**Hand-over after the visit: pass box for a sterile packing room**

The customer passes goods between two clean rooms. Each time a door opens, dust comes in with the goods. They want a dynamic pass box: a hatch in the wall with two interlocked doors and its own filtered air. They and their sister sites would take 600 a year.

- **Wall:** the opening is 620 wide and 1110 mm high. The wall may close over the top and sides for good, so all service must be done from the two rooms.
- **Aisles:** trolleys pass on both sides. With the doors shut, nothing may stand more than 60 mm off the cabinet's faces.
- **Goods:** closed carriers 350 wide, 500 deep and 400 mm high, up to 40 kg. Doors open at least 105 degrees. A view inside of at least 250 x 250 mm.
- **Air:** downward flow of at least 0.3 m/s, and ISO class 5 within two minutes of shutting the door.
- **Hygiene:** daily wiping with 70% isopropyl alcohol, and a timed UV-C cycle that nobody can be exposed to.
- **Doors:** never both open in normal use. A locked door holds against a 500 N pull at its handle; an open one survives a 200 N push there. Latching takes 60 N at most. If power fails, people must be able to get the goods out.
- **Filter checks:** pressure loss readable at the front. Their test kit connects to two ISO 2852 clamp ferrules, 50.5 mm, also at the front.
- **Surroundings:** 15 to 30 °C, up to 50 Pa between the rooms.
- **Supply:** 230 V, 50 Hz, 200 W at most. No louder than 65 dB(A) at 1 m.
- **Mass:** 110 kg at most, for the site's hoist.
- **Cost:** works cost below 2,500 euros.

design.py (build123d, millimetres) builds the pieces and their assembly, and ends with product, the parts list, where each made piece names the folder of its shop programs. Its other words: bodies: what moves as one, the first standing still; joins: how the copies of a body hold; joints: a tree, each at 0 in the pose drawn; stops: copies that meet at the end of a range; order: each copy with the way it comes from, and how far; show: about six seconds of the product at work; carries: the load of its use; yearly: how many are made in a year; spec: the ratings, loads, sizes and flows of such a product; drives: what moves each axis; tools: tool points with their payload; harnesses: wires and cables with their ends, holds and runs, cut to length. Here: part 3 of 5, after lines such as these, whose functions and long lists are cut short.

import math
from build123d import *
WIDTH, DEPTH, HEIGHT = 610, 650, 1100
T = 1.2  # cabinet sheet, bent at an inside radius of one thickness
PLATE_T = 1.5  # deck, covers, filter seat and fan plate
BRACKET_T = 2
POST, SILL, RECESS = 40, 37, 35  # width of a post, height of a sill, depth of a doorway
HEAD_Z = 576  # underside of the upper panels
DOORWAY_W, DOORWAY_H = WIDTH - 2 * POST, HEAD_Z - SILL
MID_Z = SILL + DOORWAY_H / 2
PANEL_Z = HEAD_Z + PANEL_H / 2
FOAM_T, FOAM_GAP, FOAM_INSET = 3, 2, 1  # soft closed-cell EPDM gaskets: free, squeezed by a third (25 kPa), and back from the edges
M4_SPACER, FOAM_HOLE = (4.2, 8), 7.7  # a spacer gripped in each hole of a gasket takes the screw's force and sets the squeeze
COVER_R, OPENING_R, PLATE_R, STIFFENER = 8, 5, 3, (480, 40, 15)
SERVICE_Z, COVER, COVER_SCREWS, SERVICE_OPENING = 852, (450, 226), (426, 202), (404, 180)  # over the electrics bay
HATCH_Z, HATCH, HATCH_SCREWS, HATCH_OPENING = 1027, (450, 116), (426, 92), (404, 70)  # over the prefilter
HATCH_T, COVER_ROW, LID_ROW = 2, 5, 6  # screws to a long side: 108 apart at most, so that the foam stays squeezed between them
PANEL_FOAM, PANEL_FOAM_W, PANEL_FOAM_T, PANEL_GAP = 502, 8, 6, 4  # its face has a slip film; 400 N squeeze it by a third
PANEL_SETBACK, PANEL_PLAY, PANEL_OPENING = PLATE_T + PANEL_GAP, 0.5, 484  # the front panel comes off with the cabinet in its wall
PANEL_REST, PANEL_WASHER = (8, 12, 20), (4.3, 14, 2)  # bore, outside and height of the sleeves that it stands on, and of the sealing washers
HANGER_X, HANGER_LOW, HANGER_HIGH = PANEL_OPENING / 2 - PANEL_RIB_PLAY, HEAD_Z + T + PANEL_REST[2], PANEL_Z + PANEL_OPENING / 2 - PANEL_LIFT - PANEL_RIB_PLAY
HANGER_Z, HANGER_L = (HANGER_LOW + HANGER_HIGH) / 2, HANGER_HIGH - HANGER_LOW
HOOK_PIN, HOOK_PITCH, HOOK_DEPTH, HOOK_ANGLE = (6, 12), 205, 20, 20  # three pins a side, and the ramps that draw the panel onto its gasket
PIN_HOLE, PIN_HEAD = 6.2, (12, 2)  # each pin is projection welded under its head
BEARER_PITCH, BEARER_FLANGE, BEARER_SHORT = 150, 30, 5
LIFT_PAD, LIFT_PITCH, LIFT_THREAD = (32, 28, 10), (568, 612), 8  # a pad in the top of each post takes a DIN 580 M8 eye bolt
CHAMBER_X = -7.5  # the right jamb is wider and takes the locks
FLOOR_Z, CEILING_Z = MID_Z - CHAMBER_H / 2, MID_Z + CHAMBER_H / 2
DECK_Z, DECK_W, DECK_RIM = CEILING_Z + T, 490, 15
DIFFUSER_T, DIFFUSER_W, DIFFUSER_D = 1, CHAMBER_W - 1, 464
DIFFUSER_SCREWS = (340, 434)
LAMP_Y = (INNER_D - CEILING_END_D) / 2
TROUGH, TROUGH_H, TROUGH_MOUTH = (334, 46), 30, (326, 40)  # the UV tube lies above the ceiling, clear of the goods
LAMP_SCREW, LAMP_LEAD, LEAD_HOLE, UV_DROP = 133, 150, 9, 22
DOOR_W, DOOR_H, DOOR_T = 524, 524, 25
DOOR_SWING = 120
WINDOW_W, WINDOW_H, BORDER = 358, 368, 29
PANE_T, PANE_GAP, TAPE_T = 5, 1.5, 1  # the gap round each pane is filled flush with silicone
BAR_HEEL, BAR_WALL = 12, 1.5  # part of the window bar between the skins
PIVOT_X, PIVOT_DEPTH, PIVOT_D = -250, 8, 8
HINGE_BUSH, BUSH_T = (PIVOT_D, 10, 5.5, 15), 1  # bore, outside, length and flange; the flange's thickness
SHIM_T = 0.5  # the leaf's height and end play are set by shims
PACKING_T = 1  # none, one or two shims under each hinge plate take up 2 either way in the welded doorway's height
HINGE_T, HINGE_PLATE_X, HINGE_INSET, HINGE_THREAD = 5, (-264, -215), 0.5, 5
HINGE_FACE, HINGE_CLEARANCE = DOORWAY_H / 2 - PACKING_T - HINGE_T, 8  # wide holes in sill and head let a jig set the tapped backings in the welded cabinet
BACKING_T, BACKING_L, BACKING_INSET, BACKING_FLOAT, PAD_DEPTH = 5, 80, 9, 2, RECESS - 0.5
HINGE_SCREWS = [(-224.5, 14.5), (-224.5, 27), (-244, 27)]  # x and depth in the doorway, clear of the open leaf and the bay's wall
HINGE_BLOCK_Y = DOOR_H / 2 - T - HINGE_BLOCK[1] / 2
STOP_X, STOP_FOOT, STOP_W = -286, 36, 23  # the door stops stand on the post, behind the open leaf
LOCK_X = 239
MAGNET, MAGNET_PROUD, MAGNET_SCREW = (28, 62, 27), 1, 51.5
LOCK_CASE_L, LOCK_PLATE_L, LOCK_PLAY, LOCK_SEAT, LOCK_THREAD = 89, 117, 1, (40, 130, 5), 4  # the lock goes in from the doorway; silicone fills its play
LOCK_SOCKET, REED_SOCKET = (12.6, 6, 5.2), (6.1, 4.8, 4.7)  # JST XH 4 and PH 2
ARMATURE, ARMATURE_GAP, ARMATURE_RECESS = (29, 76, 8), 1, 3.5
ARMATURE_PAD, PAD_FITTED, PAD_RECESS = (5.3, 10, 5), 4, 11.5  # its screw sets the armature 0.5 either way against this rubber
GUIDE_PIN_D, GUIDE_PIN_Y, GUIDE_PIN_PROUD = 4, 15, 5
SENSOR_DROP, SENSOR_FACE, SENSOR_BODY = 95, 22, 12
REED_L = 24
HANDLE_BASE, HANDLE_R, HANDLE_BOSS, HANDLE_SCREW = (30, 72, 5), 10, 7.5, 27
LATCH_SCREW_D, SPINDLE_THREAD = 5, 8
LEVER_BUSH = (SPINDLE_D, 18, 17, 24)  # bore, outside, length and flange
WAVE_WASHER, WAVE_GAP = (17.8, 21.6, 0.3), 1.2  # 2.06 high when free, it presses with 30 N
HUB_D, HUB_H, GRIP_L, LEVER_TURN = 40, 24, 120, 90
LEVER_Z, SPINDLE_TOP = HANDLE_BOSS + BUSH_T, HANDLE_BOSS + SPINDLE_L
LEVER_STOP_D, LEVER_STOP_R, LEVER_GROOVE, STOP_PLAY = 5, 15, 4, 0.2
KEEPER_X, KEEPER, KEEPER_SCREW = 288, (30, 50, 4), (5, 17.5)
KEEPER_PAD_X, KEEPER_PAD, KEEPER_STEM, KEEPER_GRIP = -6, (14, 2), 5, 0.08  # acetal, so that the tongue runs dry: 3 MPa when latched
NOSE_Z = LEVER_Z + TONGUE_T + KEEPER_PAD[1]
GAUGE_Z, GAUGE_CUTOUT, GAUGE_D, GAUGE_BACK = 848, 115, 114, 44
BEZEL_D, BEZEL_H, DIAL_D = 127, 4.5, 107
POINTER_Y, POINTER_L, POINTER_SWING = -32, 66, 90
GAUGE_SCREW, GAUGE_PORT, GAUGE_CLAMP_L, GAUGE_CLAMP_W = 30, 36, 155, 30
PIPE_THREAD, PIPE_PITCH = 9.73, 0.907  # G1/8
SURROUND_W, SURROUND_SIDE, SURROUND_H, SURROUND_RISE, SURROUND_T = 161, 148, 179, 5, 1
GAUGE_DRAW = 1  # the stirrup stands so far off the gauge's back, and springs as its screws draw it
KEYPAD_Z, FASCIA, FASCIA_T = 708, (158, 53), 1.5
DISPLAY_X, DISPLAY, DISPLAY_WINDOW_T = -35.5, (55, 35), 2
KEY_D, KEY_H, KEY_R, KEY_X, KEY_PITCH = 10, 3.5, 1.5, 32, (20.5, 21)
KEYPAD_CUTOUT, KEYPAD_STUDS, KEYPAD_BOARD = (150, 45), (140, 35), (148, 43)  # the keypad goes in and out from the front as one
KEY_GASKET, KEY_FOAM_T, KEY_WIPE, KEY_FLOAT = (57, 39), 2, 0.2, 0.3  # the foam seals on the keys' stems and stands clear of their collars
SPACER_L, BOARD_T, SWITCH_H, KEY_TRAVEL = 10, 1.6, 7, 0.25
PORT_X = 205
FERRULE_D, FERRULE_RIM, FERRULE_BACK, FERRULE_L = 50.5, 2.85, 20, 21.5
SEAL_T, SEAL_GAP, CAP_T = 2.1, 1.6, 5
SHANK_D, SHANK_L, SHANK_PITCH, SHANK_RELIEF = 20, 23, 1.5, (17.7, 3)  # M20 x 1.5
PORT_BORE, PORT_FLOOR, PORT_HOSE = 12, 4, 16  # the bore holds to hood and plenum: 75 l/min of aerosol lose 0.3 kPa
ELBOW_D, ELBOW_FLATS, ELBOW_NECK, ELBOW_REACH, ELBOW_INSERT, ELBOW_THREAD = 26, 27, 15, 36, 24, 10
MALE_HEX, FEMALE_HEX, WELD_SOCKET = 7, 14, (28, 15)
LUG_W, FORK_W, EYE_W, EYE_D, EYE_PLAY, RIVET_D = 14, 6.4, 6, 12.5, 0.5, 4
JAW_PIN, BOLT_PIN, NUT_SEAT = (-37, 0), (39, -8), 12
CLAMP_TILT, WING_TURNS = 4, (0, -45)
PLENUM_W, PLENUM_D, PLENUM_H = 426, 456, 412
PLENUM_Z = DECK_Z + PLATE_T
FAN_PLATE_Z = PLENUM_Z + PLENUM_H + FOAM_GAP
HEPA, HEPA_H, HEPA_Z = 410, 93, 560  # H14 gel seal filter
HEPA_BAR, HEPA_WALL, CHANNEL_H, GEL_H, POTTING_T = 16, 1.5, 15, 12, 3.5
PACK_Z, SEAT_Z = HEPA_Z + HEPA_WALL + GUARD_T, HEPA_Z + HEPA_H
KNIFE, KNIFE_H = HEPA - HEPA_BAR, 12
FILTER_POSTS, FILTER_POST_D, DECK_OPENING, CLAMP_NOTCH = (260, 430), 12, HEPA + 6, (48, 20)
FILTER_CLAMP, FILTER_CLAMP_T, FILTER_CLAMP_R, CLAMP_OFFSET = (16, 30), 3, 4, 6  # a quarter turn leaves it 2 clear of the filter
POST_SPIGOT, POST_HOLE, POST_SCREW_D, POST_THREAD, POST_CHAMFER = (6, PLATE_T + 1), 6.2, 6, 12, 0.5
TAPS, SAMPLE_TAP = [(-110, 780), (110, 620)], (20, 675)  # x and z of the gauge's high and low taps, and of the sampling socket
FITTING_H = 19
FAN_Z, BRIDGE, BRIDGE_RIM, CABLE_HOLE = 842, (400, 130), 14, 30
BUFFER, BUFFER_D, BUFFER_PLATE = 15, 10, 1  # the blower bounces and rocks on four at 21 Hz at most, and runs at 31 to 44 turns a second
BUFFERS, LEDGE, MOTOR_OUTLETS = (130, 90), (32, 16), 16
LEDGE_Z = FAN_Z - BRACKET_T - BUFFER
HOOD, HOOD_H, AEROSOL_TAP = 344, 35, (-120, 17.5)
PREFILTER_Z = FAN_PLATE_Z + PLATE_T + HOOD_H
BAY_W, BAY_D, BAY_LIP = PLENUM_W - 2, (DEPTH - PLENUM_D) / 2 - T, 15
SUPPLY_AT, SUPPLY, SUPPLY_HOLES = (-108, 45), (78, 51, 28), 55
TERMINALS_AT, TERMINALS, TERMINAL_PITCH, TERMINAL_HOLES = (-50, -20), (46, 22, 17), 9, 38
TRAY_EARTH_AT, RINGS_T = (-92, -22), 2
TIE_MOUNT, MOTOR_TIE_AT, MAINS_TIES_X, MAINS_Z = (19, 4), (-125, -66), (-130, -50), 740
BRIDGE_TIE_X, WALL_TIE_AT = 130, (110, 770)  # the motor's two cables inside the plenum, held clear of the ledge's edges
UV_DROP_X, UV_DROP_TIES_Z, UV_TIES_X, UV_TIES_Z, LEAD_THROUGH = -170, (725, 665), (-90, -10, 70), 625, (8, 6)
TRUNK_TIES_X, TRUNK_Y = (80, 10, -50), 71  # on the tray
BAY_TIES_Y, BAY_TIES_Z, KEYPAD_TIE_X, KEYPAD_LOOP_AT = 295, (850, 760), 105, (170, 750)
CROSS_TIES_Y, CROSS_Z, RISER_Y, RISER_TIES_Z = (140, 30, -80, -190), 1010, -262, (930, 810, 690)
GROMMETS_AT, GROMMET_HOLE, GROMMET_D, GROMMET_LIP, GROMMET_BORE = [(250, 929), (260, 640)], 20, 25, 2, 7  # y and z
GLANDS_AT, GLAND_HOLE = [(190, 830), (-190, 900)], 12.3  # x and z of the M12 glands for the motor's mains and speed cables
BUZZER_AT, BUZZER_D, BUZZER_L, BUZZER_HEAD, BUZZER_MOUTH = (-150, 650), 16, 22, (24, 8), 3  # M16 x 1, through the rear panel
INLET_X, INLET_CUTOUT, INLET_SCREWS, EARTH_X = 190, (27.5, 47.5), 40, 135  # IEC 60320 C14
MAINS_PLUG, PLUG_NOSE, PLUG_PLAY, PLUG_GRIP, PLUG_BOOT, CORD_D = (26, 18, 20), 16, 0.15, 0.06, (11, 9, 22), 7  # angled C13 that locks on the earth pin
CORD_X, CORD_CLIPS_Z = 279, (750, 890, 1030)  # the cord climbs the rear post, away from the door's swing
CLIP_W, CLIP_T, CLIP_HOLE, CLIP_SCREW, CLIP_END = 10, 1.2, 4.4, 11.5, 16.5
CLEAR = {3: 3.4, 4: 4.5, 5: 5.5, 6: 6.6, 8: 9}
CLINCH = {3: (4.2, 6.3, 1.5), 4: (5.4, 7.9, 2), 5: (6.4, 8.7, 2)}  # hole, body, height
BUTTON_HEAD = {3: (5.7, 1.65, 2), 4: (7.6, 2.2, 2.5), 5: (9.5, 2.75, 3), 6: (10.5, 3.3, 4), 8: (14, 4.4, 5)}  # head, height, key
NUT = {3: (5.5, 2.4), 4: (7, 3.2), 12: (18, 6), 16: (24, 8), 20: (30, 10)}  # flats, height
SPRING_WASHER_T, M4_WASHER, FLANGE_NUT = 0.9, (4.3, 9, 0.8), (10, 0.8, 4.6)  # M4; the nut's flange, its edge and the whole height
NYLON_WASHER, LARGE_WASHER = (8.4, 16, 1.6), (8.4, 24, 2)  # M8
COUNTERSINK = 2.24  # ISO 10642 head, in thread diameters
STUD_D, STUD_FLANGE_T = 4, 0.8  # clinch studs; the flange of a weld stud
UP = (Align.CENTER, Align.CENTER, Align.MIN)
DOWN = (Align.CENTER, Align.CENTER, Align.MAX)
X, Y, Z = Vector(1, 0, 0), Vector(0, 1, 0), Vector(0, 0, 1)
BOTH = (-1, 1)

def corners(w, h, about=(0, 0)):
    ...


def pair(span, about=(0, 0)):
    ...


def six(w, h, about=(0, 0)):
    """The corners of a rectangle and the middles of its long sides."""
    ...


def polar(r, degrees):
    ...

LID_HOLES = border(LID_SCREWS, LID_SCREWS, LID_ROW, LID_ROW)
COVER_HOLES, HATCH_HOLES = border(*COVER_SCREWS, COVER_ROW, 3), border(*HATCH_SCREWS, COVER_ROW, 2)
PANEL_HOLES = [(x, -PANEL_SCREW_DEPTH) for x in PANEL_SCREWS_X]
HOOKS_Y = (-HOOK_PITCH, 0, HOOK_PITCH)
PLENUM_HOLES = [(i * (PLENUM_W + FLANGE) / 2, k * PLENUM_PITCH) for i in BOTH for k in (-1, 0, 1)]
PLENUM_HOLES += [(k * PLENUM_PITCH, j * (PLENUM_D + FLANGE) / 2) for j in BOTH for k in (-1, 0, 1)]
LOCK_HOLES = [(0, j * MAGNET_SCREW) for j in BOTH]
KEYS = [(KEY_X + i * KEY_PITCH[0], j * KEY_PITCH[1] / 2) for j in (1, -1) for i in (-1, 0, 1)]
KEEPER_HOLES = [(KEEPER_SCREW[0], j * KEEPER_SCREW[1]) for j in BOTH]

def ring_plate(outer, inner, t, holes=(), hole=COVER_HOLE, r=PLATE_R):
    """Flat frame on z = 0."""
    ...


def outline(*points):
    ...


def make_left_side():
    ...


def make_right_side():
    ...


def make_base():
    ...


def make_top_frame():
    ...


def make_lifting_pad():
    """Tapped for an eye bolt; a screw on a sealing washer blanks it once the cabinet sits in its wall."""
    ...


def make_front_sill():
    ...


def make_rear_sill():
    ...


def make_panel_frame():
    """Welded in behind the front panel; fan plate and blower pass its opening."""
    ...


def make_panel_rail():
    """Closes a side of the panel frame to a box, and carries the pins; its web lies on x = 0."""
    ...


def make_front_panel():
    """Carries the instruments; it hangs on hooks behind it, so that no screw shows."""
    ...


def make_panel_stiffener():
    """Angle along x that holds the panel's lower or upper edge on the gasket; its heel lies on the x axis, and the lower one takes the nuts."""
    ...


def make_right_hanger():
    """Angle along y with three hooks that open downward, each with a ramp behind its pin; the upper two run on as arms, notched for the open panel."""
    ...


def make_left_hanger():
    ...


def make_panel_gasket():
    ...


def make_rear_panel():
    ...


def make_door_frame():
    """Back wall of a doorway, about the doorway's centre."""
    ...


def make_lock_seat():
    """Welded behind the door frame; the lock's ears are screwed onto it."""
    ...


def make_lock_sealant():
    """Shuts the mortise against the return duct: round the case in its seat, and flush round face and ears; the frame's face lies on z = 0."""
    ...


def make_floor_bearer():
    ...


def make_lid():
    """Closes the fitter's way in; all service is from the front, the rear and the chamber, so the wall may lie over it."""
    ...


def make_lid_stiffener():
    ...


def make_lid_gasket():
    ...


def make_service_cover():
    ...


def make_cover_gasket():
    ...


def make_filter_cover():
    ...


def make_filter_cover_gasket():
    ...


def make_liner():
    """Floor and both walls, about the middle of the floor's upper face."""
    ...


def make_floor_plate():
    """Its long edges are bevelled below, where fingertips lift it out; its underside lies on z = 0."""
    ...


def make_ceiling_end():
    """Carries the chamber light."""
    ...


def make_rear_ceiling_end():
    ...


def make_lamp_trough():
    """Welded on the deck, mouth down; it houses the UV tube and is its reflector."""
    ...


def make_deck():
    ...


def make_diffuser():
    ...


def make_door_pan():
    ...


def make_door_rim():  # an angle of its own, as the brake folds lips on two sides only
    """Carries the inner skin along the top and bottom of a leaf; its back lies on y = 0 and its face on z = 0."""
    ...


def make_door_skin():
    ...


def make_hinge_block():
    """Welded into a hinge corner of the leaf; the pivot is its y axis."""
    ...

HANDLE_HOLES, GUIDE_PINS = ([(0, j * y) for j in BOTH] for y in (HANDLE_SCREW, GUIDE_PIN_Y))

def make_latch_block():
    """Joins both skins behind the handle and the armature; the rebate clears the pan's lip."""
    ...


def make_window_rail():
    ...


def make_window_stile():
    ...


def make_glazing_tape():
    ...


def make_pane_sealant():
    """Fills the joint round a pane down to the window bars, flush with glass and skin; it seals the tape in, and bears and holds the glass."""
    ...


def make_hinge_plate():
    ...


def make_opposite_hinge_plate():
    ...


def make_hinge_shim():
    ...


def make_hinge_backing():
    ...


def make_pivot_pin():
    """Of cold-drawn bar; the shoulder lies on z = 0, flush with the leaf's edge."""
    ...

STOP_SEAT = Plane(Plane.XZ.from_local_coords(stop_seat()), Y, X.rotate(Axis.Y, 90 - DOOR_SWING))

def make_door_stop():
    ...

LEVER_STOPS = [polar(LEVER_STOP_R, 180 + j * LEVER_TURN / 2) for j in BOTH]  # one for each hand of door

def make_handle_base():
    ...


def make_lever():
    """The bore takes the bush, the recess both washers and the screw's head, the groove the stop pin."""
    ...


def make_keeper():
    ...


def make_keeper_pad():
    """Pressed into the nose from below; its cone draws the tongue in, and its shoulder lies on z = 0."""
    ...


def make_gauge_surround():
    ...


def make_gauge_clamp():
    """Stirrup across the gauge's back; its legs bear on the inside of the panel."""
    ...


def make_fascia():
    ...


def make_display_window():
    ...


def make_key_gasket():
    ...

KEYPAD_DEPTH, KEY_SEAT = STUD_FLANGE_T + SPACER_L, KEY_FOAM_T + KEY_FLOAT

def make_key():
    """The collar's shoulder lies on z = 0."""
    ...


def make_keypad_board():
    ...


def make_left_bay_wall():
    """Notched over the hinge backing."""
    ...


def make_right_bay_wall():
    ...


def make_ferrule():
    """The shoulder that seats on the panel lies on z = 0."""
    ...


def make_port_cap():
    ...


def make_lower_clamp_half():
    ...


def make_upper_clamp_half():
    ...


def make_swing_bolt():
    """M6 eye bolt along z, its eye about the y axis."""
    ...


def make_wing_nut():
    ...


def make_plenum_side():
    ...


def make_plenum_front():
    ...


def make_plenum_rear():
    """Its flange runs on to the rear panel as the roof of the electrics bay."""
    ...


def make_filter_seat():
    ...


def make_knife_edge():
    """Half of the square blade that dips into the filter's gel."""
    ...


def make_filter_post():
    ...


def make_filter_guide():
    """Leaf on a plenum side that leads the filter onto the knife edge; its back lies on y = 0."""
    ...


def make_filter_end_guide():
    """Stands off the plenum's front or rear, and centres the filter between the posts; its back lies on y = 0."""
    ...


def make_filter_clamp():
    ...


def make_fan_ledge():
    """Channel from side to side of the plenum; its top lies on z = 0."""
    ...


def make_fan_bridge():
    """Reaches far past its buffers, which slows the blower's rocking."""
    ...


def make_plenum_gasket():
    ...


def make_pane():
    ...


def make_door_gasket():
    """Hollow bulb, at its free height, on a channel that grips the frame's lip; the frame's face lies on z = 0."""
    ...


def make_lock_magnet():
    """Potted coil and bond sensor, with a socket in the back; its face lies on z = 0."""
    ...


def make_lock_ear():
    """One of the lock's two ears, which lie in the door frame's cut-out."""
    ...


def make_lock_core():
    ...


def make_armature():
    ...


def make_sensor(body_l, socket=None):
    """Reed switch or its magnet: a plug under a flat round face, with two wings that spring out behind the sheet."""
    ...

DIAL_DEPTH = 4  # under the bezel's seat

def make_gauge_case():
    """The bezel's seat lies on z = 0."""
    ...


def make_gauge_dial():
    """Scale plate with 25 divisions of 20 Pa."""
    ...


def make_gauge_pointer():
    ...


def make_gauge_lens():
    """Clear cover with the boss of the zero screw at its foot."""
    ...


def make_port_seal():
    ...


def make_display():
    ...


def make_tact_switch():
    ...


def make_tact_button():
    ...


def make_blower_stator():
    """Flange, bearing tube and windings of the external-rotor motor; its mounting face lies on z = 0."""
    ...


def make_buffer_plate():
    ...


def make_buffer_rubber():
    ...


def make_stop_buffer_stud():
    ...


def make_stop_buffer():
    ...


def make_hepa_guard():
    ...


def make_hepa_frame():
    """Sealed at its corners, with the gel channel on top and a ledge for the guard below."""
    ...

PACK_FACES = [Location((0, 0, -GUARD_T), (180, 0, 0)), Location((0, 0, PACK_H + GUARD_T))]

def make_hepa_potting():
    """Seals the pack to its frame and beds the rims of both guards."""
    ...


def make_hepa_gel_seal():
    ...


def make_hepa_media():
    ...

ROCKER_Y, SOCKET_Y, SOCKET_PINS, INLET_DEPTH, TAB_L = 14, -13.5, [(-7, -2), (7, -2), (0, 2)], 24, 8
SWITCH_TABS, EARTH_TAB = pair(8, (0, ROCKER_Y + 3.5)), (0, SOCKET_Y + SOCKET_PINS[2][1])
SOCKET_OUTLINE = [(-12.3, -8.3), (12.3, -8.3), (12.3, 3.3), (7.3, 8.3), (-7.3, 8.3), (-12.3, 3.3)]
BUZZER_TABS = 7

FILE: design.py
def make_mains_inlet():
    """C14 inlet, fuse drawer and switch, linked inside: its only tabs take the three insulated receptacles. The flange's back lies on z = 0."""
    socket, pins = SOCKET_Y, SOCKET_PINS
    with BuildPart() as inlet:
        with BuildSketch():
            RectangleRounded(31, 51.5, 2)
            SlotOverall(INLET_SCREWS + 10, 10)
            add(outline((-15.5, -23), (15.5, -23), (23.5, -3), (23.5, 3), (15.5, 23), (-15.5, 23), (-23.5, 3), (-23.5, -3)))
        extrude(amount=3)
        with BuildSketch():
            RectangleRounded(INLET_CUTOUT[0] - 0.4, INLET_CUTOUT[1] - 0.4, 2.3)
        extrude(amount=-INLET_DEPTH)
        with BuildSketch(Plane((0, socket, 3))):
            Polygon(*SOCKET_OUTLINE, align=None)
        extrude(amount=-16.5, mode=Mode.SUBTRACT)
        with Locations((0, socket, -14)), Locations(*pins):
            Box(2, 4, 15.5, align=UP)
        with Locations((0, 0, -INLET_DEPTH)), Locations(EARTH_TAB, *SWITCH_TABS):
            Box(0.8, 4.8, TAB_L, align=DOWN)
        with Locations((0, ROCKER_Y, 3)):
            Box(19.2, 13, 18, mode=Mode.SUBTRACT)
        with Locations((0, 0, 3)), Locations(*pair(INLET_SCREWS)):
            CounterSinkHole(CLEAR[3] / 2, COUNTERSINK * 3 / 2, counter_sink_angle=90)
        with BuildSketch(Plane.XY.offset(3)):
            Rectangle(24, 8)
            Rectangle(23, 7, mode=Mode.SUBTRACT)
        extrude(amount=-1.5, mode=Mode.SUBTRACT)
    return inlet.part


def make_mains_rocker():
    with BuildPart() as rocker:
        extrude(Plane.XZ * outline((-8.8, 3.2), (-8.2, -3), (8.2, -3), (8.8, 3.2), (0, 1.8)), 6.3, both=True)
    return rocker.part


def make_mains_plug():
    """IEC 60320 C13; the socket's mouth lies on z = 0, and the cord leaves toward +x."""
    (long, wide, high), (root, tip, boot) = MAINS_PLUG, PLUG_BOOT
    with BuildPart() as plug:
        with BuildSketch():
            RectangleRounded(long, wide, PLATE_R)
        extrude(amount=high)
        fillet(plug.faces().sort_by(Axis.Z)[-1].edges(), 2)
        with Locations((0, 0, high)):
            Box(8, 6, 3)  # release button
        with Locations(Location((long / 2, 0, high / 2), (0, 90, 0))):
            Cone(root / 2, tip / 2, boot, align=UP)
        with BuildSketch():
            Polygon(*SOCKET_OUTLINE, align=None)
            offset(amount=-PLUG_PLAY, kind=Kind.INTERSECTION)
            with Locations(*SOCKET_PINS):
                Rectangle(2 - PLUG_GRIP, 4, mode=Mode.SUBTRACT)
        extrude(amount=-PLUG_NOSE)
    return plug.part


def make_cord_clip():
    """P-clip, closed; the cord runs along y."""
    r = CORD_D / 2 + CLIP_T
    with BuildPart() as clip:
        with BuildSketch(Plane.XZ):
            Rectangle(CLIP_END, 2 * CLIP_T, align=Align.MIN)
            with Locations((0, r)):
                Circle(r)
                Circle(CORD_D / 2, mode=Mode.SUBTRACT)
        extrude(amount=CLIP_W / 2, both=True)
        with Locations((CLIP_SCREW, 0)):
            Hole(CLIP_HOLE / 2)
    return clip.part


def make_buzzer():
    """Calls the receiver, and warns of a door left open; its collar seats on z = 0."""
    head, high = BUZZER_HEAD
    with BuildPart() as buzzer:
        Cylinder(head / 2, high, align=UP)
        fillet(buzzer.faces().sort_by(Axis.Z)[-1].edges(), high / 4)
        Cylinder(BUZZER_D / 2, BUZZER_L, align=DOWN)
        with Locations((0, 0, -BUZZER_L)), Locations(*pair(BUZZER_TABS)):
            Box(0.5, 2.8, TAB_L, align=DOWN)
        with Locations((0, 0, high)):
            Hole(BUZZER_MOUTH / 2, high / 2)
    return buzzer.part


def make_push_in_fitting(thread, length, flats, orifice):
    """For 6 mm tube; its seat lies on z = 0."""
    with BuildPart() as fitting:
        Cylinder(5.9, 16.5, align=UP)
        Cylinder(5, FITTING_H, align=UP)
        with BuildSketch():
            RegularPolygon(flats / 2, 6, major_radius=False)
        extrude(amount=4)
        Cylinder(thread / 2, length, align=DOWN)
        with Locations((0, 0, FITTING_H)):
            CounterBoreHole(orifice / 2, 3.1, 17)
    return fitting.part


def make_push_in_elbow(male):  # its body swivels on the hexagon
    """For the ports' hose, which leaves toward +x; its seat lies on z = 0."""
    hexagon = MALE_HEX if male else FEMALE_HEX
    with BuildPart() as elbow:
        with BuildSketch():
            RegularPolygon(ELBOW_FLATS / 2, 6, major_radius=False)
        extrude(amount=hexagon)
        Cylinder(ELBOW_D / 2, hexagon + ELBOW_NECK + ELBOW_D / 2, align=UP)
        chamfer(elbow.faces().sort_by(Axis.Z)[-1].edges(), 0.5)
        if male:
            Cylinder(SHANK_D / 2, ELBOW_THREAD, align=DOWN)
        else:
            Hole(SHANK_D / 2, ELBOW_THREAD)
        with Locations((0, 0, hexagon + ELBOW_NECK)):
            with Locations(Rot(0, 90, 0)):
                Cylinder(ELBOW_D / 2 - 1, ELBOW_REACH - 3, align=UP)
                Cylinder(ELBOW_D / 2 - 2, ELBOW_REACH, align=UP)
                Cylinder(PORT_BORE / 2, ELBOW_REACH, align=UP, mode=Mode.SUBTRACT)
                with Locations((0, 0, ELBOW_REACH)):
                    Hole(PORT_HOSE / 2 + 0.1, ELBOW_INSERT)
            with Locations((0, 0, PORT_HOSE / 2)):
                Cylinder(PORT_BORE / 2 + 0.5, 2 * ELBOW_REACH, align=DOWN, mode=Mode.SUBTRACT)
    return elbow.part


def make_grommet():
    """Its membrane closes on the bundle; the wall's inner face lies on z = 0."""
    with BuildPart() as grommet:
        with Locations((0, 0, -GROMMET_LIP), (0, 0, PLATE_T)):
            Cylinder(GROMMET_D / 2, GROMMET_LIP, align=UP)
        fillet(grommet.edges().filter_by(GeomType.CIRCLE), 0.4 * GROMMET_LIP)
        Cylinder(GROMMET_HOLE / 2, PLATE_T, align=UP)
        Hole(GROMMET_BORE / 2)
    return grommet.part


def make_tie_mount():
    """The bundle lies along x, and its tie passes under the bridge."""
    side, high = TIE_MOUNT
    with BuildPart() as mount:
        add(ring_plate((side, side), None, 1.2, r=2))
        Box(9, 6, high, align=UP)
        with Locations((0, 0, 1.2)):
            Box(4, side, 1.6, align=UP, mode=Mode.SUBTRACT)
    return mount.part


def make_gland():
    with BuildPart() as gland:
        revolve(Plane.XZ * outline((3, -8), (6, -8), (6, 5.5), (8.35, 5.5), (8.35, 16), (6, 22), (3, 22)), Axis.Z)
        with BuildSketch():
            RegularPolygon(7.5, 6, major_radius=False)
            Circle(3, mode=Mode.SUBTRACT)
        extrude(amount=3.5)
    return gland.part


# ================================================================ standard parts
def screw(d, length, head, key, socket):
    """Shank toward -z under a head given as (radius, z) points, with a hexagon socket."""
    tip, top = 0.12 * d, head[-1][1]
    with BuildPart() as part:
        revolve(Plane.XZ * outline((0, -length), (d / 2 - tip, -length), (d / 2, tip - length), *head, (0, top)), Axis.Z)
        with BuildSketch(Plane.XY.offset(top)):
            if key:
                RegularPolygon(key / 2, 6, major_radius=False)
            else:
                Rectangle(d, 0.2 * d)
                Rectangle(0.2 * d, d)
        extrude(amount=-socket, mode=Mode.SUBTRACT)
    return part.part


def make_button_screw(d, length):
    head, high, key = BUTTON_HEAD[d]
    return screw(d, length, [(d / 2, 0), (head / 2, 0), (head / 2, 0.15 * high), (0.45 * head, 0.45 * high), (0.35 * head, 0.78 * high), (0.23 * head, high)], key, 0.6 * high)


def make_pan_screw(d, length):
    return screw(d, length, [(d / 2, 0), (0.95 * d, 0), (0.95 * d, 0.33 * d), (0.8 * d, 0.6 * d), (0.57 * d, 0.74 * d)], None, 0.4 * d)


def make_countersunk_screw(d, length):
    return screw(d, length, [(d / 2, -0.62 * d), (COUNTERSINK * d / 2, 0)], BUTTON_HEAD[d][2], 0.4 * d)


def make_nut(d, collar=0):
    flats, high = NUT[d]
    with BuildPart() as nut:
        with BuildSketch():
            RegularPolygon(flats / 2, 6, major_radius=False)
        extrude(amount=high)
        if collar:
            Cylinder(0.45 * flats, high + collar, align=UP)
        Hole(d / 2)
    return nut.part


def make_flange_nut():
    flange, edge, high = FLANGE_NUT
    with BuildPart() as nut:
        with BuildSketch():
            RegularPolygon(NUT[4][0] / 2, 6, major_radius=False)
        extrude(amount=high)
        Cylinder(flange / 2, edge, align=UP)
        Hole(STUD_D / 2)
    return nut.part


def make_clinch_nut(d):
    shank, body, high = CLINCH[d]
    with BuildPart() as nut:
        Cylinder(body / 2, high, align=UP)
        Cylinder(shank / 2, 0.9, align=DOWN)
        Hole(d / 2)
    return nut.part


def make_sleeve(bore, outside, length):
    """Washer, shim, spacer or standoff."""
    with BuildPart() as sleeve:
        Cylinder(outside / 2, length, align=UP)
        Hole(bore / 2)
    return sleeve.part


def make_spring_washer():
    with BuildPart() as washer:
        add(make_sleeve(4.6, 7.6, SPRING_WASHER_T))
        with Locations(Location((3.8, 0, SPRING_WASHER_T / 2), (30, 0, 0))):
            Box(3.8, 0.3, 4 * SPRING_WASHER_T, mode=Mode.SUBTRACT)
    return washer.part


def make_pin(d, length, flange=0):
    """Dowel pin, clinch stud or, with a flange, weld stud."""
    with BuildPart() as pin:
        Cylinder(d / 2, length, align=UP)
        chamfer(pin.faces().sort_by(Axis.Z)[-1].edges(), 0.1 * d)
        if flange:
            Cylinder(flange / 2, STUD_FLANGE_T, align=UP)
    return pin.part


def make_panel_pin():
    with BuildPart() as pin:
        add(make_pin(*HOOK_PIN))
        Cylinder(PIN_HEAD[0] / 2, PIN_HEAD[1], align=DOWN)
    return pin.part


def make_bush(bore, outside, length, flange):
    with BuildPart() as bush:
        Cylinder(flange / 2, BUSH_T, align=UP)
        Cylinder(outside / 2, length - BUSH_T, align=DOWN)
        Hole(bore / 2)
    return bush.part


def make_wave_washer():
    """Three waves, at the working height."""
    *diameters, t = WAVE_WASHER
    wave = (WAVE_GAP - t) / 2
    rims = [Edge.make_spline([(*polar(d / 2, a), wave + polar(wave, 3 * a)[0]) for a in range(0, 360, 10)], periodic=True) for d in diameters]
    with BuildPart() as washer:
        extrude(Face.make_surface_from_curves(*rims), t, dir=Z)
    return washer.part


def make_rivet():
    head = [(RIVET_D / 2, 0), (3.5, 0), (3, 1.3), (1.8, 2.1), (0, 2.4)]
    with BuildPart() as rivet:
        revolve(Plane.XZ * outline(*[(r, -LUG_W - z) for r, z in head[::-1]], *head), Axis.Z)
    return rivet.part


# ================================================================ places
def seat(point, z, x=None):
    return Location(Plane(origin=point, z_dir=z, x_dir=x))


FLIP = Rot(180, 0, 0)
CENTRE = [(0, 0)]


def on(frames, points=CENTRE, z=0, turn=Location()):
    """A place at each point of each frame, z above its plane."""
    return [f * Pos(x, y, z) * turn for f in (frames if isinstance(frames, list) else [frames]) for x, y in points]


def around(frames, half, turns=(0, 90, 180, 270)):
    """The sides of a square, the first toward -y."""
    return [f * Rot(0, 0, a) * Pos(0, -half, 0) for f in (frames if isinstance(frames, list) else [frames]) for a in turns]


def placed(piece, places):
    return [place * piece for place in places]


FRONT, REAR = seat((0, -DEPTH / 2, 0), -Y, X), seat((0, DEPTH / 2, 0), Y, -X)
DOORWAYS = [seat((0, j * DEPTH / 2, MID_Z), j * Y, X) for j in BOTH]  # the rear one is the front one upside down
PIVOT = Pos(PIVOT_X, 0, -PIVOT_DEPTH)
LEAVES = [DOORWAYS[0] * PIVOT * Rot(0, -DOOR_SWING, 0) * PIVOT.inverse(), DOORWAYS[1]]
HANDLES, LOCKS, KEEPERS = on(LEAVES, [(LOCK_X, 0)]), on(DOORWAYS, [(LOCK_X, 0)], -RECESS), on(DOORWAYS, [(KEEPER_X, 0)])
DOOR_STOPS = on(DOORWAYS, [(STOP_X, j * HINGE_BLOCK_Y) for j in BOTH])
WINDOWS = on(LEAVES, z=-DOOR_T / 2)
GLAZING = [w * turn for w in WINDOWS for turn in (Location(), FLIP)]
SENSORS = [Pos(0, j * SENSOR_DROP, 0) for j in BOTH]
KEYPADS = on([FRONT, REAR], [(0, KEYPAD_Z)])
KEYPAD_BOARDS = on(KEYPADS, z=-KEYPAD_DEPTH)
GAUGE = FRONT * Pos(0, GAUGE_Z, SURROUND_RISE)
POINTER = GAUGE * Pos(0, POINTER_Y, 2 - DIAL_DEPTH)
GAUGE_CLAMP = GAUGE * Pos(0, 0, -GAUGE_BACK - GAUGE_DRAW - BRACKET_T)
PORTS = on(FRONT, [(PORT_X, GAUGE_Z), (-PORT_X, GAUGE_Z)])  # aerosol in on the right, sample out on the left
GAUGE_TAPS = on(GAUGE, [(0, GAUGE_PORT), (0, -GAUGE_PORT)], -GAUGE_BACK, FLIP)
PORT_ELBOWS = [port * seat((0, 0, ELBOW_THREAD - SHANK_L), -Z, up) for port, up in zip(PORTS, (Y, -Y))]
FRONT_PANEL = FRONT * Pos(0, PANEL_Z, 0)
HANGERS = FRONT * Pos(0, HANGER_Z, -PLATE_T)
PANEL_RAILS = [FRONT * Pos(0, HANGER_Z, 0) * Rot(0, 0, a) * Pos(PANEL_OPENING / 2, 0, 0) for a in (0, 180)]
PANEL_SCREWS = [FRONT * seat((x, HEAD_Z, z), -Y) for x, z in PANEL_HOLES]
SEALS = on(PORTS, z=FERRULE_L + SEAL_GAP / 2)
CLAMPS = [s * Rot(0, a, 0) * Rot(0, 0, CLAMP_TILT) for s, a in zip(SEALS, (0, 180))]
SERVICE, FILTER_HATCH, INLET, EARTH, BUZZER = on(REAR, [(0, SERVICE_Z), (0, HATCH_Z), (INLET_X, KEYPAD_Z), (EARTH_X, KEYPAD_Z), BUZZER_AT])
COVER_SEATS = on(SERVICE, COVER_HOLES) + on(FILTER_HATCH, HATCH_HOLES)
ROCKER, PLUG = INLET * Pos(0, ROCKER_Y, 2), INLET * Pos(0, SOCKET_Y, 3)
CORD_CLIPS = on(REAR, [(CORD_X, z) for z in CORD_CLIPS_Z])
CLIP_SEATS = on(CORD_CLIPS, [(CLIP_SCREW, 0)])

TOP = Pos(0, 0, HEIGHT)
CEILING, DECK, PLENUM, FILTER, FILTER_PACK, SEAT, LEDGES, FAN, FAN_PLATE, HOOD_TOP = (
    Pos(CHAMBER_X, 0, z) for z in (CEILING_Z, DECK_Z, PLENUM_Z, HEPA_Z, PACK_Z, SEAT_Z, LEDGE_Z, FAN_Z, FAN_PLATE_Z, PREFILTER_Z))
PLENUM_TOP = PLENUM * Pos(0, 0, PLENUM_H)
LAMP, UV = CEILING * Pos(0, -LAMP_Y, 0), PLENUM * Pos(0, LAMP_Y, TROUGH_H - T)
HOLDERS = [UV * Rot(0, 0, a) * Pos(LAMP_LEAD, 0, 0) for a in (0, 180)]
HOSE_TAPS = [seat((CHAMBER_X + x, -PLENUM_D / 2, z), -Y) for x, z in TAPS]
SOCKETS = [seat((CHAMBER_X + AEROSOL_TAP[0], -HOOD / 2, PREFILTER_Z - HOOD_H + AEROSOL_TAP[1]), -Y, X),
           seat((CHAMBER_X + SAMPLE_TAP[0], -PLENUM_D / 2, SAMPLE_TAP[1]), -Y, -X)]
TAP_ELBOWS = on(SOCKETS, z=WELD_SOCKET[1])
GLANDS = [seat((CHAMBER_X + x, PLENUM_D / 2, z), Y) for x, z in GLANDS_AT]
BAY_X = CHAMBER_X + BAY_W / 2 - PLATE_T  # inner face of the bay's right wall
GROMMETS = [seat((BAY_X, y, z), X) for y, z in GROMMETS_AT]
PANEL = seat((CHAMBER_X, PLENUM_D / 2 + SPACER_L + BRACKET_T, SERVICE_Z), Y, -X)  # face of the electrical tray
EARTHS = [EARTH * Pos(0, 0, -T) * FLIP, PANEL * Pos(*TRAY_EARTH_AT)]
EARTH_NUTS = [e * Pos(0, 0, z) for e, z in zip(EARTHS, (STUD_FLANGE_T, 0))]
POWER_SUPPLY, BLOCK = PANEL * Pos(*SUPPLY_AT), PANEL * Pos(*TERMINALS_AT)
SIDE_X = WIDTH / 2 - T
TIES = {  # the piece that carries each tie mount, and its place; mains run on the plenum's rear, low voltage along the right side
    **{f"mains {k}": ("Plenum rear-1", seat((x, PLENUM_D / 2, MAINS_Z), Y, X)) for k, x in enumerate(MAINS_TIES_X, 1)},
    "motor cable": ("Electrical tray-1", PANEL * Pos(*MOTOR_TIE_AT)),
    **{f"bridge {n}": ("Fan bridge-1", FAN * Pos(i * BRIDGE_TIE_X, 0, -BRACKET_T) * FLIP) for n, i in ((1, 1), (2, -1))},
    **{f"wall {n}": (f"Plenum side-{n}", seat((CHAMBER_X + i * (PLENUM_W / 2 - T), *WALL_TIE_AT), -i * X, Y)) for n, i in ((1, 1), (2, -1))},
    **{f"UV drop {k}": ("Plenum rear-1", seat((UV_DROP_X, PLENUM_D / 2, z), Y, Z)) for k, z in enumerate(UV_DROP_TIES_Z, 1)},
    **{f"UV {k}": ("Plenum rear-1", seat((x, PLENUM_D / 2, UV_TIES_Z), Y, X)) for k, x in enumerate(UV_TIES_X, 1)},
    **{f"trunk {k}": ("Electrical tray-1", PANEL * Pos(x, TRUNK_Y)) for k, x in enumerate(TRUNK_TIES_X, 1)},
    **{f"bay {k}": ("Right bay wall-1", seat((BAY_X, BAY_TIES_Y, z), -X, Z)) for k, z in enumerate(BAY_TIES_Z, 1)},
    "rear panel": ("Rear panel-1", seat((KEYPAD_TIE_X, DEPTH / 2 - T, KEYPAD_Z), -Y, X)),
    **{f"cross {k}": ("Right side-1", seat((SIDE_X, y, CROSS_Z), -X, Y)) for k, y in enumerate(CROSS_TIES_Y, 1)},
    **{f"riser {k}": ("Right side-1", seat((SIDE_X, RISER_Y, z), -X, Z)) for k, z in enumerate(RISER_TIES_Z, 1)},
    "keypad loop": ("Plenum front-1", seat((KEYPAD_LOOP_AT[0], -PLENUM_D / 2, KEYPAD_LOOP_AT[1]), -Y, X)),
}
FOAM = Pos(0, 0, (FOAM_GAP - FOAM_T) / 2)  # a gasket is squeezed to its gap, but lies at its free thickness about the gap's middle


def hinge_pads(inset, t):
    return [d * Pos(PIVOT_X, j * (DOORWAY_H / 2 - inset) - t / 2, -PIVOT_DEPTH) * Rot(-90, 0, 0) for d in DOORWAYS for j in BOTH]


def at_hinges(frames, points, half, way=1):
    """Places at both hinges of both doors, z pointing away from the leaf's middle (way 1) or toward it (-1)."""
    return [f * seat((x, j * half, -deep), way * j * Y) for f in frames for j in BOTH for x, deep in points]


AXIS = [(PIVOT_X, PIVOT_DEPTH)]
HINGE_PLATES = hinge_pads(PACKING_T + HINGE_T / 2, HINGE_T)

if __name__ == "__main__":
    m3_clinch, m4_clinch, m5_clinch = (make_clinch_nut(d) for d in (3, 4, 5))
    m3x8, m4x8, m4x10, m5x16 = (make_button_screw(*size) for size in ((3, 8), (4, 8), (4, 10), (5, 16)))
    m4_lock_nut, buffer_plate, gasket_spacer = make_nut(4, 1.8), make_buffer_plate(), make_sleeve(*M4_SPACER, FOAM_GAP)
    m4_flange_nut = make_flange_nut()

    assembly = Compound(children=[
        Location() * make_base(),  # Base-1
        Pos(-WIDTH / 2, 0, 0) * make_left_side(),  # Left side-1
        Pos(WIDTH / 2, 0, 0) * make_right_side(),  # Right side-1
        FRONT * Pos(0, SILL / 2, 0) * make_front_sill(),  # Front sill-1
        REAR * Pos(0, SILL / 2, 0) * make_rear_sill(),  # Rear sill-1
        FRONT_PANEL * make_panel_frame(),  # Panel frame-1
        REAR * Pos(0, PANEL_Z, 0) * make_rear_panel(),  # Rear panel-1
        TOP * make_top_frame(),  # Top frame-1
        *placed(make_lifting_pad(), on(TOP, corners(*LIFT_PITCH), -T, FLIP)),  # Lifting pad
        *placed(make_sleeve(*NYLON_WASHER), on(TOP, corners(*LIFT_PITCH))),  # Blanking washer
        *placed(make_button_screw(LIFT_THREAD, 12), on(TOP, corners(*LIFT_PITCH), NYLON_WASHER[2])),  # Blanking screw
        *placed(make_door_frame(), [DOORWAYS[0] * Pos(0, 0, z) for z in (-RECESS - T, RECESS - DEPTH)]),  # Door frame
        *placed(make_floor_bearer(), [Pos(CHAMBER_X + k * BEARER_PITCH, 0, T) for k in (-1, 0, 1)]),  # Floor bearer
        Pos(CHAMBER_X, 0, FLOOR_Z) * make_liner(),  # Liner-1
        Pos(CHAMBER_X, 0, FLOOR_Z) * make_floor_plate(),  # Floor plate-1
        DECK * Pos(0, -LAMP_Y, 0) * make_ceiling_end(),  # Ceiling end-1
        DECK * Pos(0, LAMP_Y, 0) * make_rear_ceiling_end(),  # Rear ceiling end-1
        DECK * make_deck(),  # Deck-1
        UV * Pos(0, 0, T) * make_lamp_trough(),  # Lamp trough-1
        Pos(CHAMBER_X - BAY_W / 2, 0, 0) * make_left_bay_wall(),  # Left bay wall-1
        Pos(BAY_X, 0, 0) * make_right_bay_wall(),  # Right bay wall-1
        *placed(make_lock_seat(), on(LOCKS, z=-T, turn=FLIP)),  # Lock seat
        *placed(make_hinge_backing(), hinge_pads(-T - BACKING_T / 2, BACKING_T)),  # Hinge backing

        *placed(m4_clinch, on(TOP, LID_HOLES, -T, FLIP)),  # Lid nut
        TOP * FOAM * make_lid_gasket(),  # Lid gasket-1
        *placed(gasket_spacer, on(TOP, LID_HOLES)),  # Lid spacer
        TOP * Pos(0, 0, FOAM_GAP) * make_lid(),  # Lid-1
        TOP * Pos(0, 0, FOAM_GAP) * make_lid_stiffener(),  # Lid stiffener-1
        *placed(m4x10, on(TOP, LID_HOLES, FOAM_GAP + PLATE_T)),  # Lid screw
        *placed(m4_clinch, on(COVER_SEATS, z=-T, turn=FLIP)),  # Cover nut
        SERVICE * FOAM * make_cover_gasket(),  # Cover gasket-1
        FILTER_HATCH * FOAM * make_filter_cover_gasket(),  # Filter cover gasket-1
        *placed(gasket_spacer, COVER_SEATS),  # Cover spacer
        SERVICE * Pos(0, 0, FOAM_GAP) * make_service_cover(),  # Service cover-1
        FILTER_HATCH * Pos(0, 0, FOAM_GAP) * make_filter_cover(),  # Filter cover-1
        *placed(m4x10, on(SERVICE, COVER_HOLES, FOAM_GAP + PLATE_T) + on(FILTER_HATCH, HATCH_HOLES, FOAM_GAP + HATCH_T)),  # Cover screw
        *placed(make_panel_rail(), on(PANEL_RAILS, z=-PANEL_SETBACK - T)),  # Panel rail
        *placed(make_panel_pin(), on(PANEL_RAILS, [(T, y) for y in HOOKS_Y], -HOOK_DEPTH, Rot(0, -90, 0))),  # Panel pin
        *placed(make_sleeve(*PANEL_REST), on(PANEL_SCREWS, z=-T, turn=FLIP)),  # Panel rest
        FRONT_PANEL * Pos(0, 0, (PANEL_GAP - PANEL_FOAM_T) / 2 - PANEL_SETBACK) * make_panel_gasket(),  # Panel gasket-1
        FRONT_PANEL * make_front_panel(),  # Front panel-1
        *placed(make_panel_stiffener(), around(HANGERS, HANGER_L / 2, (0, 180))),  # Panel stiffener
        HANGERS * Pos(-HANGER_X, 0, 0) * make_left_hanger(),  # Left hanger-1
        HANGERS * Pos(HANGER_X, 0, 0) * make_right_hanger(),  # Right hanger-1
        *placed(m4_clinch, on(PANEL_SCREWS, z=-T - PANEL_REST[2] - BRACKET_T, turn=FLIP)),  # Panel nut
        *placed(make_sleeve(*PANEL_WASHER), PANEL_SCREWS),  # Panel washer
        *placed(make_button_screw(4, 35), on(PANEL_SCREWS, z=PANEL_WASHER[2])),  # Panel screw

        *placed(make_door_pan(), LEAVES),  # Door pan
        *placed(make_door_rim(), around(on(LEAVES, z=T - DOOR_T), DOOR_H / 2 - T, (0, 180))),  # Door rim
        *placed(make_door_skin(), [leaf * Pos(0, 0, T / 2 - DOOR_T) * turn for leaf, turn in zip(LEAVES, (Location(), FLIP))]),  # Door skin
        *placed(make_hinge_block(), on(LEAVES, [(PIVOT_X, j * HINGE_BLOCK_Y) for j in BOTH], -PIVOT_DEPTH)),  # Hinge block
        *placed(make_latch_block(), on(HANDLES, z=-T)),  # Latch block
        *placed(make_window_rail(), around(WINDOWS, WINDOW_H / 2 + BAR_HEEL, (0, 180))),  # Window rail
        *placed(make_window_stile(), around(WINDOWS, WINDOW_W / 2 + BAR_HEEL, (90, 270))),  # Window stile
        *placed(make_glazing_tape(), on(GLAZING, z=DOOR_T / 2 - PANE_T - TAPE_T)),  # Glazing tape
        *placed(make_pane(), on(GLAZING, z=DOOR_T / 2 - PANE_T)),  # Window pane
        *placed(make_pane_sealant(), on(GLAZING, z=DOOR_T / 2 - PANE_T - TAPE_T)),  # Pane sealant
        *placed(make_pivot_pin(), at_hinges(LEAVES, AXIS, DOOR_H / 2)),  # Pivot pin
        *placed(make_door_stop(), DOOR_STOPS),  # Door stop
        *placed(make_stop_buffer_stud(), on(DOOR_STOPS, turn=STOP_SEAT.location)),  # Stop buffer stud
        *placed(make_stop_buffer(), on(DOOR_STOPS, turn=STOP_SEAT.location)),  # Stop buffer
        *placed(make_hinge_shim(), hinge_pads(PACKING_T / 2, PACKING_T)),  # Hinge shim
        *placed(make_hinge_plate(), HINGE_PLATES[::2]),  # Hinge plate
        *placed(make_opposite_hinge_plate(), HINGE_PLATES[1::2]),  # Opposite hinge plate
        *placed(make_bush(*HINGE_BUSH), at_hinges(DOORWAYS, AXIS, HINGE_FACE, -1)),  # Hinge bush
        *placed(make_sleeve(PIVOT_D, 14, SHIM_T), [Pos(PIVOT_X, j * (DEPTH / 2 - PIVOT_DEPTH), MID_Z - HINGE_FACE + BUSH_T) for j in BOTH]),  # Thrust shim
        *placed(make_countersunk_screw(HINGE_THREAD, 16), at_hinges(DOORWAYS, HINGE_SCREWS, HINGE_FACE, -1)),  # Hinge screw
        *placed(make_door_gasket(), on(DOORWAYS, [(CHAMBER_X, 0)], -RECESS)),  # Door gasket

        *placed(make_handle_base(), HANDLES),  # Handle base
        *placed(m5x16, on(HANDLES, HANDLE_HOLES, HANDLE_BASE[2])),  # Handle screw
        *placed(make_pin(LEVER_STOP_D, 12), [h * Pos(*stop) for h, stop in zip(HANDLES, LEVER_STOPS)]),  # Lever stop pin
        *placed(make_lever(), [h * Pos(0, 0, LEVER_Z) * Rot(0, 0, a) for h, a in zip(HANDLES, (-LEVER_TURN, 0))]),  # Lever
        *placed(make_bush(*LEVER_BUSH), on(HANDLES, z=LEVER_Z, turn=FLIP)),  # Lever bush
        *placed(make_wave_washer(), on(HANDLES, z=SPINDLE_TOP - WAVE_GAP)),  # Wave washer
        *placed(make_sleeve(*LARGE_WASHER), on(HANDLES, z=SPINDLE_TOP)),  # Lever washer
        *placed(make_button_screw(SPINDLE_THREAD, 12), on(HANDLES, z=SPINDLE_TOP + LARGE_WASHER[2])),  # Lever screw
        *placed(make_keeper(), KEEPERS),  # Keeper
        *placed(make_keeper_pad(), on(KEEPERS, [(KEEPER_PAD_X, 0)], NOSE_Z, FLIP)),  # Keeper pad
        *placed(m5_clinch, on(KEEPERS, KEEPER_HOLES, -T, FLIP)),  # Keeper nut
        *placed(make_pan_screw(5, 10), on(KEEPERS, KEEPER_HOLES, KEEPER[2])),  # Keeper screw

        *placed(make_lock_magnet(), on(LOCKS, z=MAGNET_PROUD)),  # Lock magnet
        *placed(make_lock_core(), on(LOCKS, z=MAGNET_PROUD)),  # Lock core
        *placed(make_lock_ear(), around(on(LOCKS, z=-T), 0, (0, 180))),  # Lock ear
        *placed(make_pan_screw(LOCK_THREAD, 8), on(LOCKS, LOCK_HOLES, PLATE_T - T)),  # Magnet screw
        *placed(make_lock_sealant(), LOCKS),  # Lock sealant
        *placed(make_sleeve(*ARMATURE_PAD), on(HANDLES, z=(ARMATURE_PAD[2] + PAD_FITTED) / 2 - DOOR_T - ARMATURE_GAP, turn=FLIP)),  # Armature pad
        *placed(make_armature(), on(HANDLES, z=-DOOR_T - ARMATURE_GAP, turn=FLIP)),  # Armature
        *placed(make_pin(GUIDE_PIN_D, 14), on(HANDLES, GUIDE_PINS, -DOOR_T - GUIDE_PIN_PROUD)),  # Armature pin
        *placed(m5x16, on(HANDLES, z=ARMATURE_RECESS - DOOR_T - ARMATURE_GAP - ARMATURE[2], turn=FLIP)),  # Armature screw
        *placed(make_sensor(REED_L, REED_SOCKET), [lock * s for lock, s in zip(LOCKS, SENSORS)]),  # Reed switch
        *placed(make_sensor(16), [h * s * Pos(0, 0, -DOOR_T) * FLIP for h, s in zip(HANDLES, SENSORS)]),  # Door magnet

        FRONT * Pos(0, GAUGE_Z, 0) * make_gauge_surround(),  # Gauge surround-1
        GAUGE * make_gauge_case(),  # Gauge case-1
        GAUGE * Pos(0, 0, -DIAL_DEPTH) * make_gauge_dial(),  # Gauge dial-1
        POINTER * Rot(0, 0, 90 + POINTER_SWING / 2) * make_gauge_pointer(),  # Gauge pointer-1
        GAUGE * Pos(0, 0, BEZEL_H - 2) * make_gauge_lens(),  # Gauge lens-1
        GAUGE_CLAMP * make_gauge_clamp(),  # Gauge clamp-1
        *placed(m4x8, on(GAUGE_CLAMP, pair(2 * GAUGE_SCREW), 0, FLIP)),  # Gauge screw
        *placed(make_push_in_fitting(PIPE_THREAD, 6, 13, 4.5), GAUGE_TAPS),  # Gauge fitting

        *placed(make_ferrule(), PORTS),  # Ferrule
        *placed(make_nut(SHANK_D), on(PORTS, z=-PLATE_T, turn=FLIP)),  # Ferrule nut
        *placed(make_push_in_elbow(male=False), PORT_ELBOWS),  # Port fitting
        *placed(make_sleeve(SHANK_D, *WELD_SOCKET), SOCKETS),  # Tap socket
        *placed(make_push_in_elbow(male=True), TAP_ELBOWS),  # Tap elbow
        *placed(make_port_seal(), SEALS),  # Port seal
        *placed(make_port_cap(), on(SEALS, z=SEAL_GAP / 2)),  # Port cap
        *placed(make_lower_clamp_half(), CLAMPS),  # Lower clamp half
        *placed(make_upper_clamp_half(), CLAMPS),  # Upper clamp half
        *placed(make_rivet(), on(CLAMPS, [JAW_PIN, BOLT_PIN], LUG_W / 2)),  # Clamp rivet
        *placed(make_swing_bolt(), on(CLAMPS, [BOLT_PIN], 0, Rot(-90, 0, 0))),  # Swing bolt
        *placed(make_wing_nut(), [c * seat((BOLT_PIN[0], NUT_SEAT, 0), Y, X) * Rot(0, 0, a) for c, a in zip(CLAMPS, WING_TURNS)]),  # Wing nut

        *placed(make_fascia(), KEYPADS),  # Fascia
        *placed(make_pin(3, 16, 4.5), on(KEYPADS, six(*KEYPAD_STUDS), 0, FLIP)),  # Fascia stud
        *placed(make_display_window(), on(KEYPADS, [(DISPLAY_X, 0)], 0, FLIP)),  # Display window
        *placed(make_key_gasket(), on(KEYPADS, [(KEY_X, 0)], -KEY_FOAM_T)),  # Key gasket
        *placed(make_key(), on(KEYPADS, KEYS, -KEY_SEAT)),  # Key
        *placed(make_sleeve(3.2, 6, SPACER_L), on(KEYPAD_BOARDS, six(*KEYPAD_STUDS))),  # Keypad spacer
        *placed(make_keypad_board(), on(KEYPAD_BOARDS, z=-BOARD_T)),  # Keypad board
        *placed(make_display(), on(KEYPAD_BOARDS, [(DISPLAY_X, 0)])),  # Display
        *placed(make_tact_switch(), on(KEYPAD_BOARDS, KEYS)),  # Tact switch
        *placed(make_tact_button(), on(KEYPAD_BOARDS, KEYS)),  # Tact button
        *placed(make_nut(3), on(KEYPAD_BOARDS, six(*KEYPAD_STUDS), -BOARD_T, FLIP)),  # Keypad nut

        PLENUM_TOP * FOAM * make_plenum_gasket(),  # Plenum gasket-1
        *placed(gasket_spacer, on(PLENUM_TOP, PLENUM_HOLES)),  # Plenum spacer
        *placed(make_plenum_front(), around(PLENUM, PLENUM_D / 2, [0])),  # Plenum front
        *placed(make_plenum_rear(), around(PLENUM, PLENUM_D / 2, [180])),  # Plenum rear
        *placed(make_plenum_side(), around(PLENUM, PLENUM_W / 2, [90, 270])),  # Plenum side
        SEAT * make_filter_seat(),  # Filter seat-1
        *placed(make_knife_edge(), around(SEAT, -(KNIFE + T) / 2, [0, 180])),  # Knife edge
        *placed(make_filter_guide(), around(FILTER, PLENUM_W / 2 - T, [90, 270])),  # Filter guide
        *placed(make_filter_end_guide(), around(FILTER, PLENUM_D / 2 - T, [0, 180])),  # Filter end guide
        *placed(make_filter_post(), on(FILTER, corners(*FILTER_POSTS))),  # Filter post
        *placed(make_filter_clamp(), [FILTER * Pos(x, y, -FILTER_CLAMP_T) * Rot(0, 0, 180 * (y < 0)) for x, y in corners(*FILTER_POSTS)]),  # Filter clamp
        *placed(make_button_screw(POST_SCREW_D, 12), on(FILTER, corners(*FILTER_POSTS), -FILTER_CLAMP_T, FLIP)),  # Filter screw
        *placed(m5_clinch, on(HOSE_TAPS, z=-T, turn=FLIP)),  # Tap nut
        *placed(make_push_in_fitting(5, 4, 12, 2.5), HOSE_TAPS),  # Tap fitting
        *placed(make_gland(), GLANDS),  # Motor gland
        *placed(make_nut(12), on(GLANDS, z=-T, turn=FLIP)),  # Gland nut
        *placed(make_grommet(), GROMMETS),  # Bay grommet

        FILTER * make_hepa_frame(),  # HEPA frame-1
        *placed(make_hepa_guard(), [FILTER_PACK * face for face in PACK_FACES]),  # HEPA guard
        FILTER_PACK * make_hepa_media(),  # HEPA filter media-1
        FILTER_PACK * make_hepa_potting(),  # HEPA potting-1
        FILTER * Pos(0, 0, HEPA_H - CHANNEL_H) * make_hepa_gel_seal(),  # HEPA gel seal-1
        DECK * make_diffuser(),  # Diffuser-1
        *placed(m4_clinch, on(DECK, corners(*DIFFUSER_SCREWS), PLATE_T)),  # Diffuser nut
        *placed(m4x8, on(DECK, corners(*DIFFUSER_SCREWS), -DIFFUSER_T, FLIP)),  # Diffuser screw

        *placed(make_fan_ledge(), around(LEDGES, BUFFERS[1] / 2, (0, 180))),  # Fan ledge
        *placed(buffer_plate, on(LEDGES, corners(*BUFFERS))),  # Buffer foot
        *placed(make_buffer_rubber(), on(LEDGES, corners(*BUFFERS))),  # Buffer rubber
        *placed(buffer_plate, on(LEDGES, corners(*BUFFERS), BUFFER, FLIP)),  # Buffer head
        *placed(m4_flange_nut, on(LEDGES, corners(*BUFFERS), -PLATE_T, FLIP)),  # Ledge nut
        FAN * make_fan_bridge(),  # Fan bridge-1
        *placed(m4_flange_nut, on(FAN, corners(*BUFFERS))),  # Bridge nut
        FAN * make_blower_stator(),  # Blower motor-1
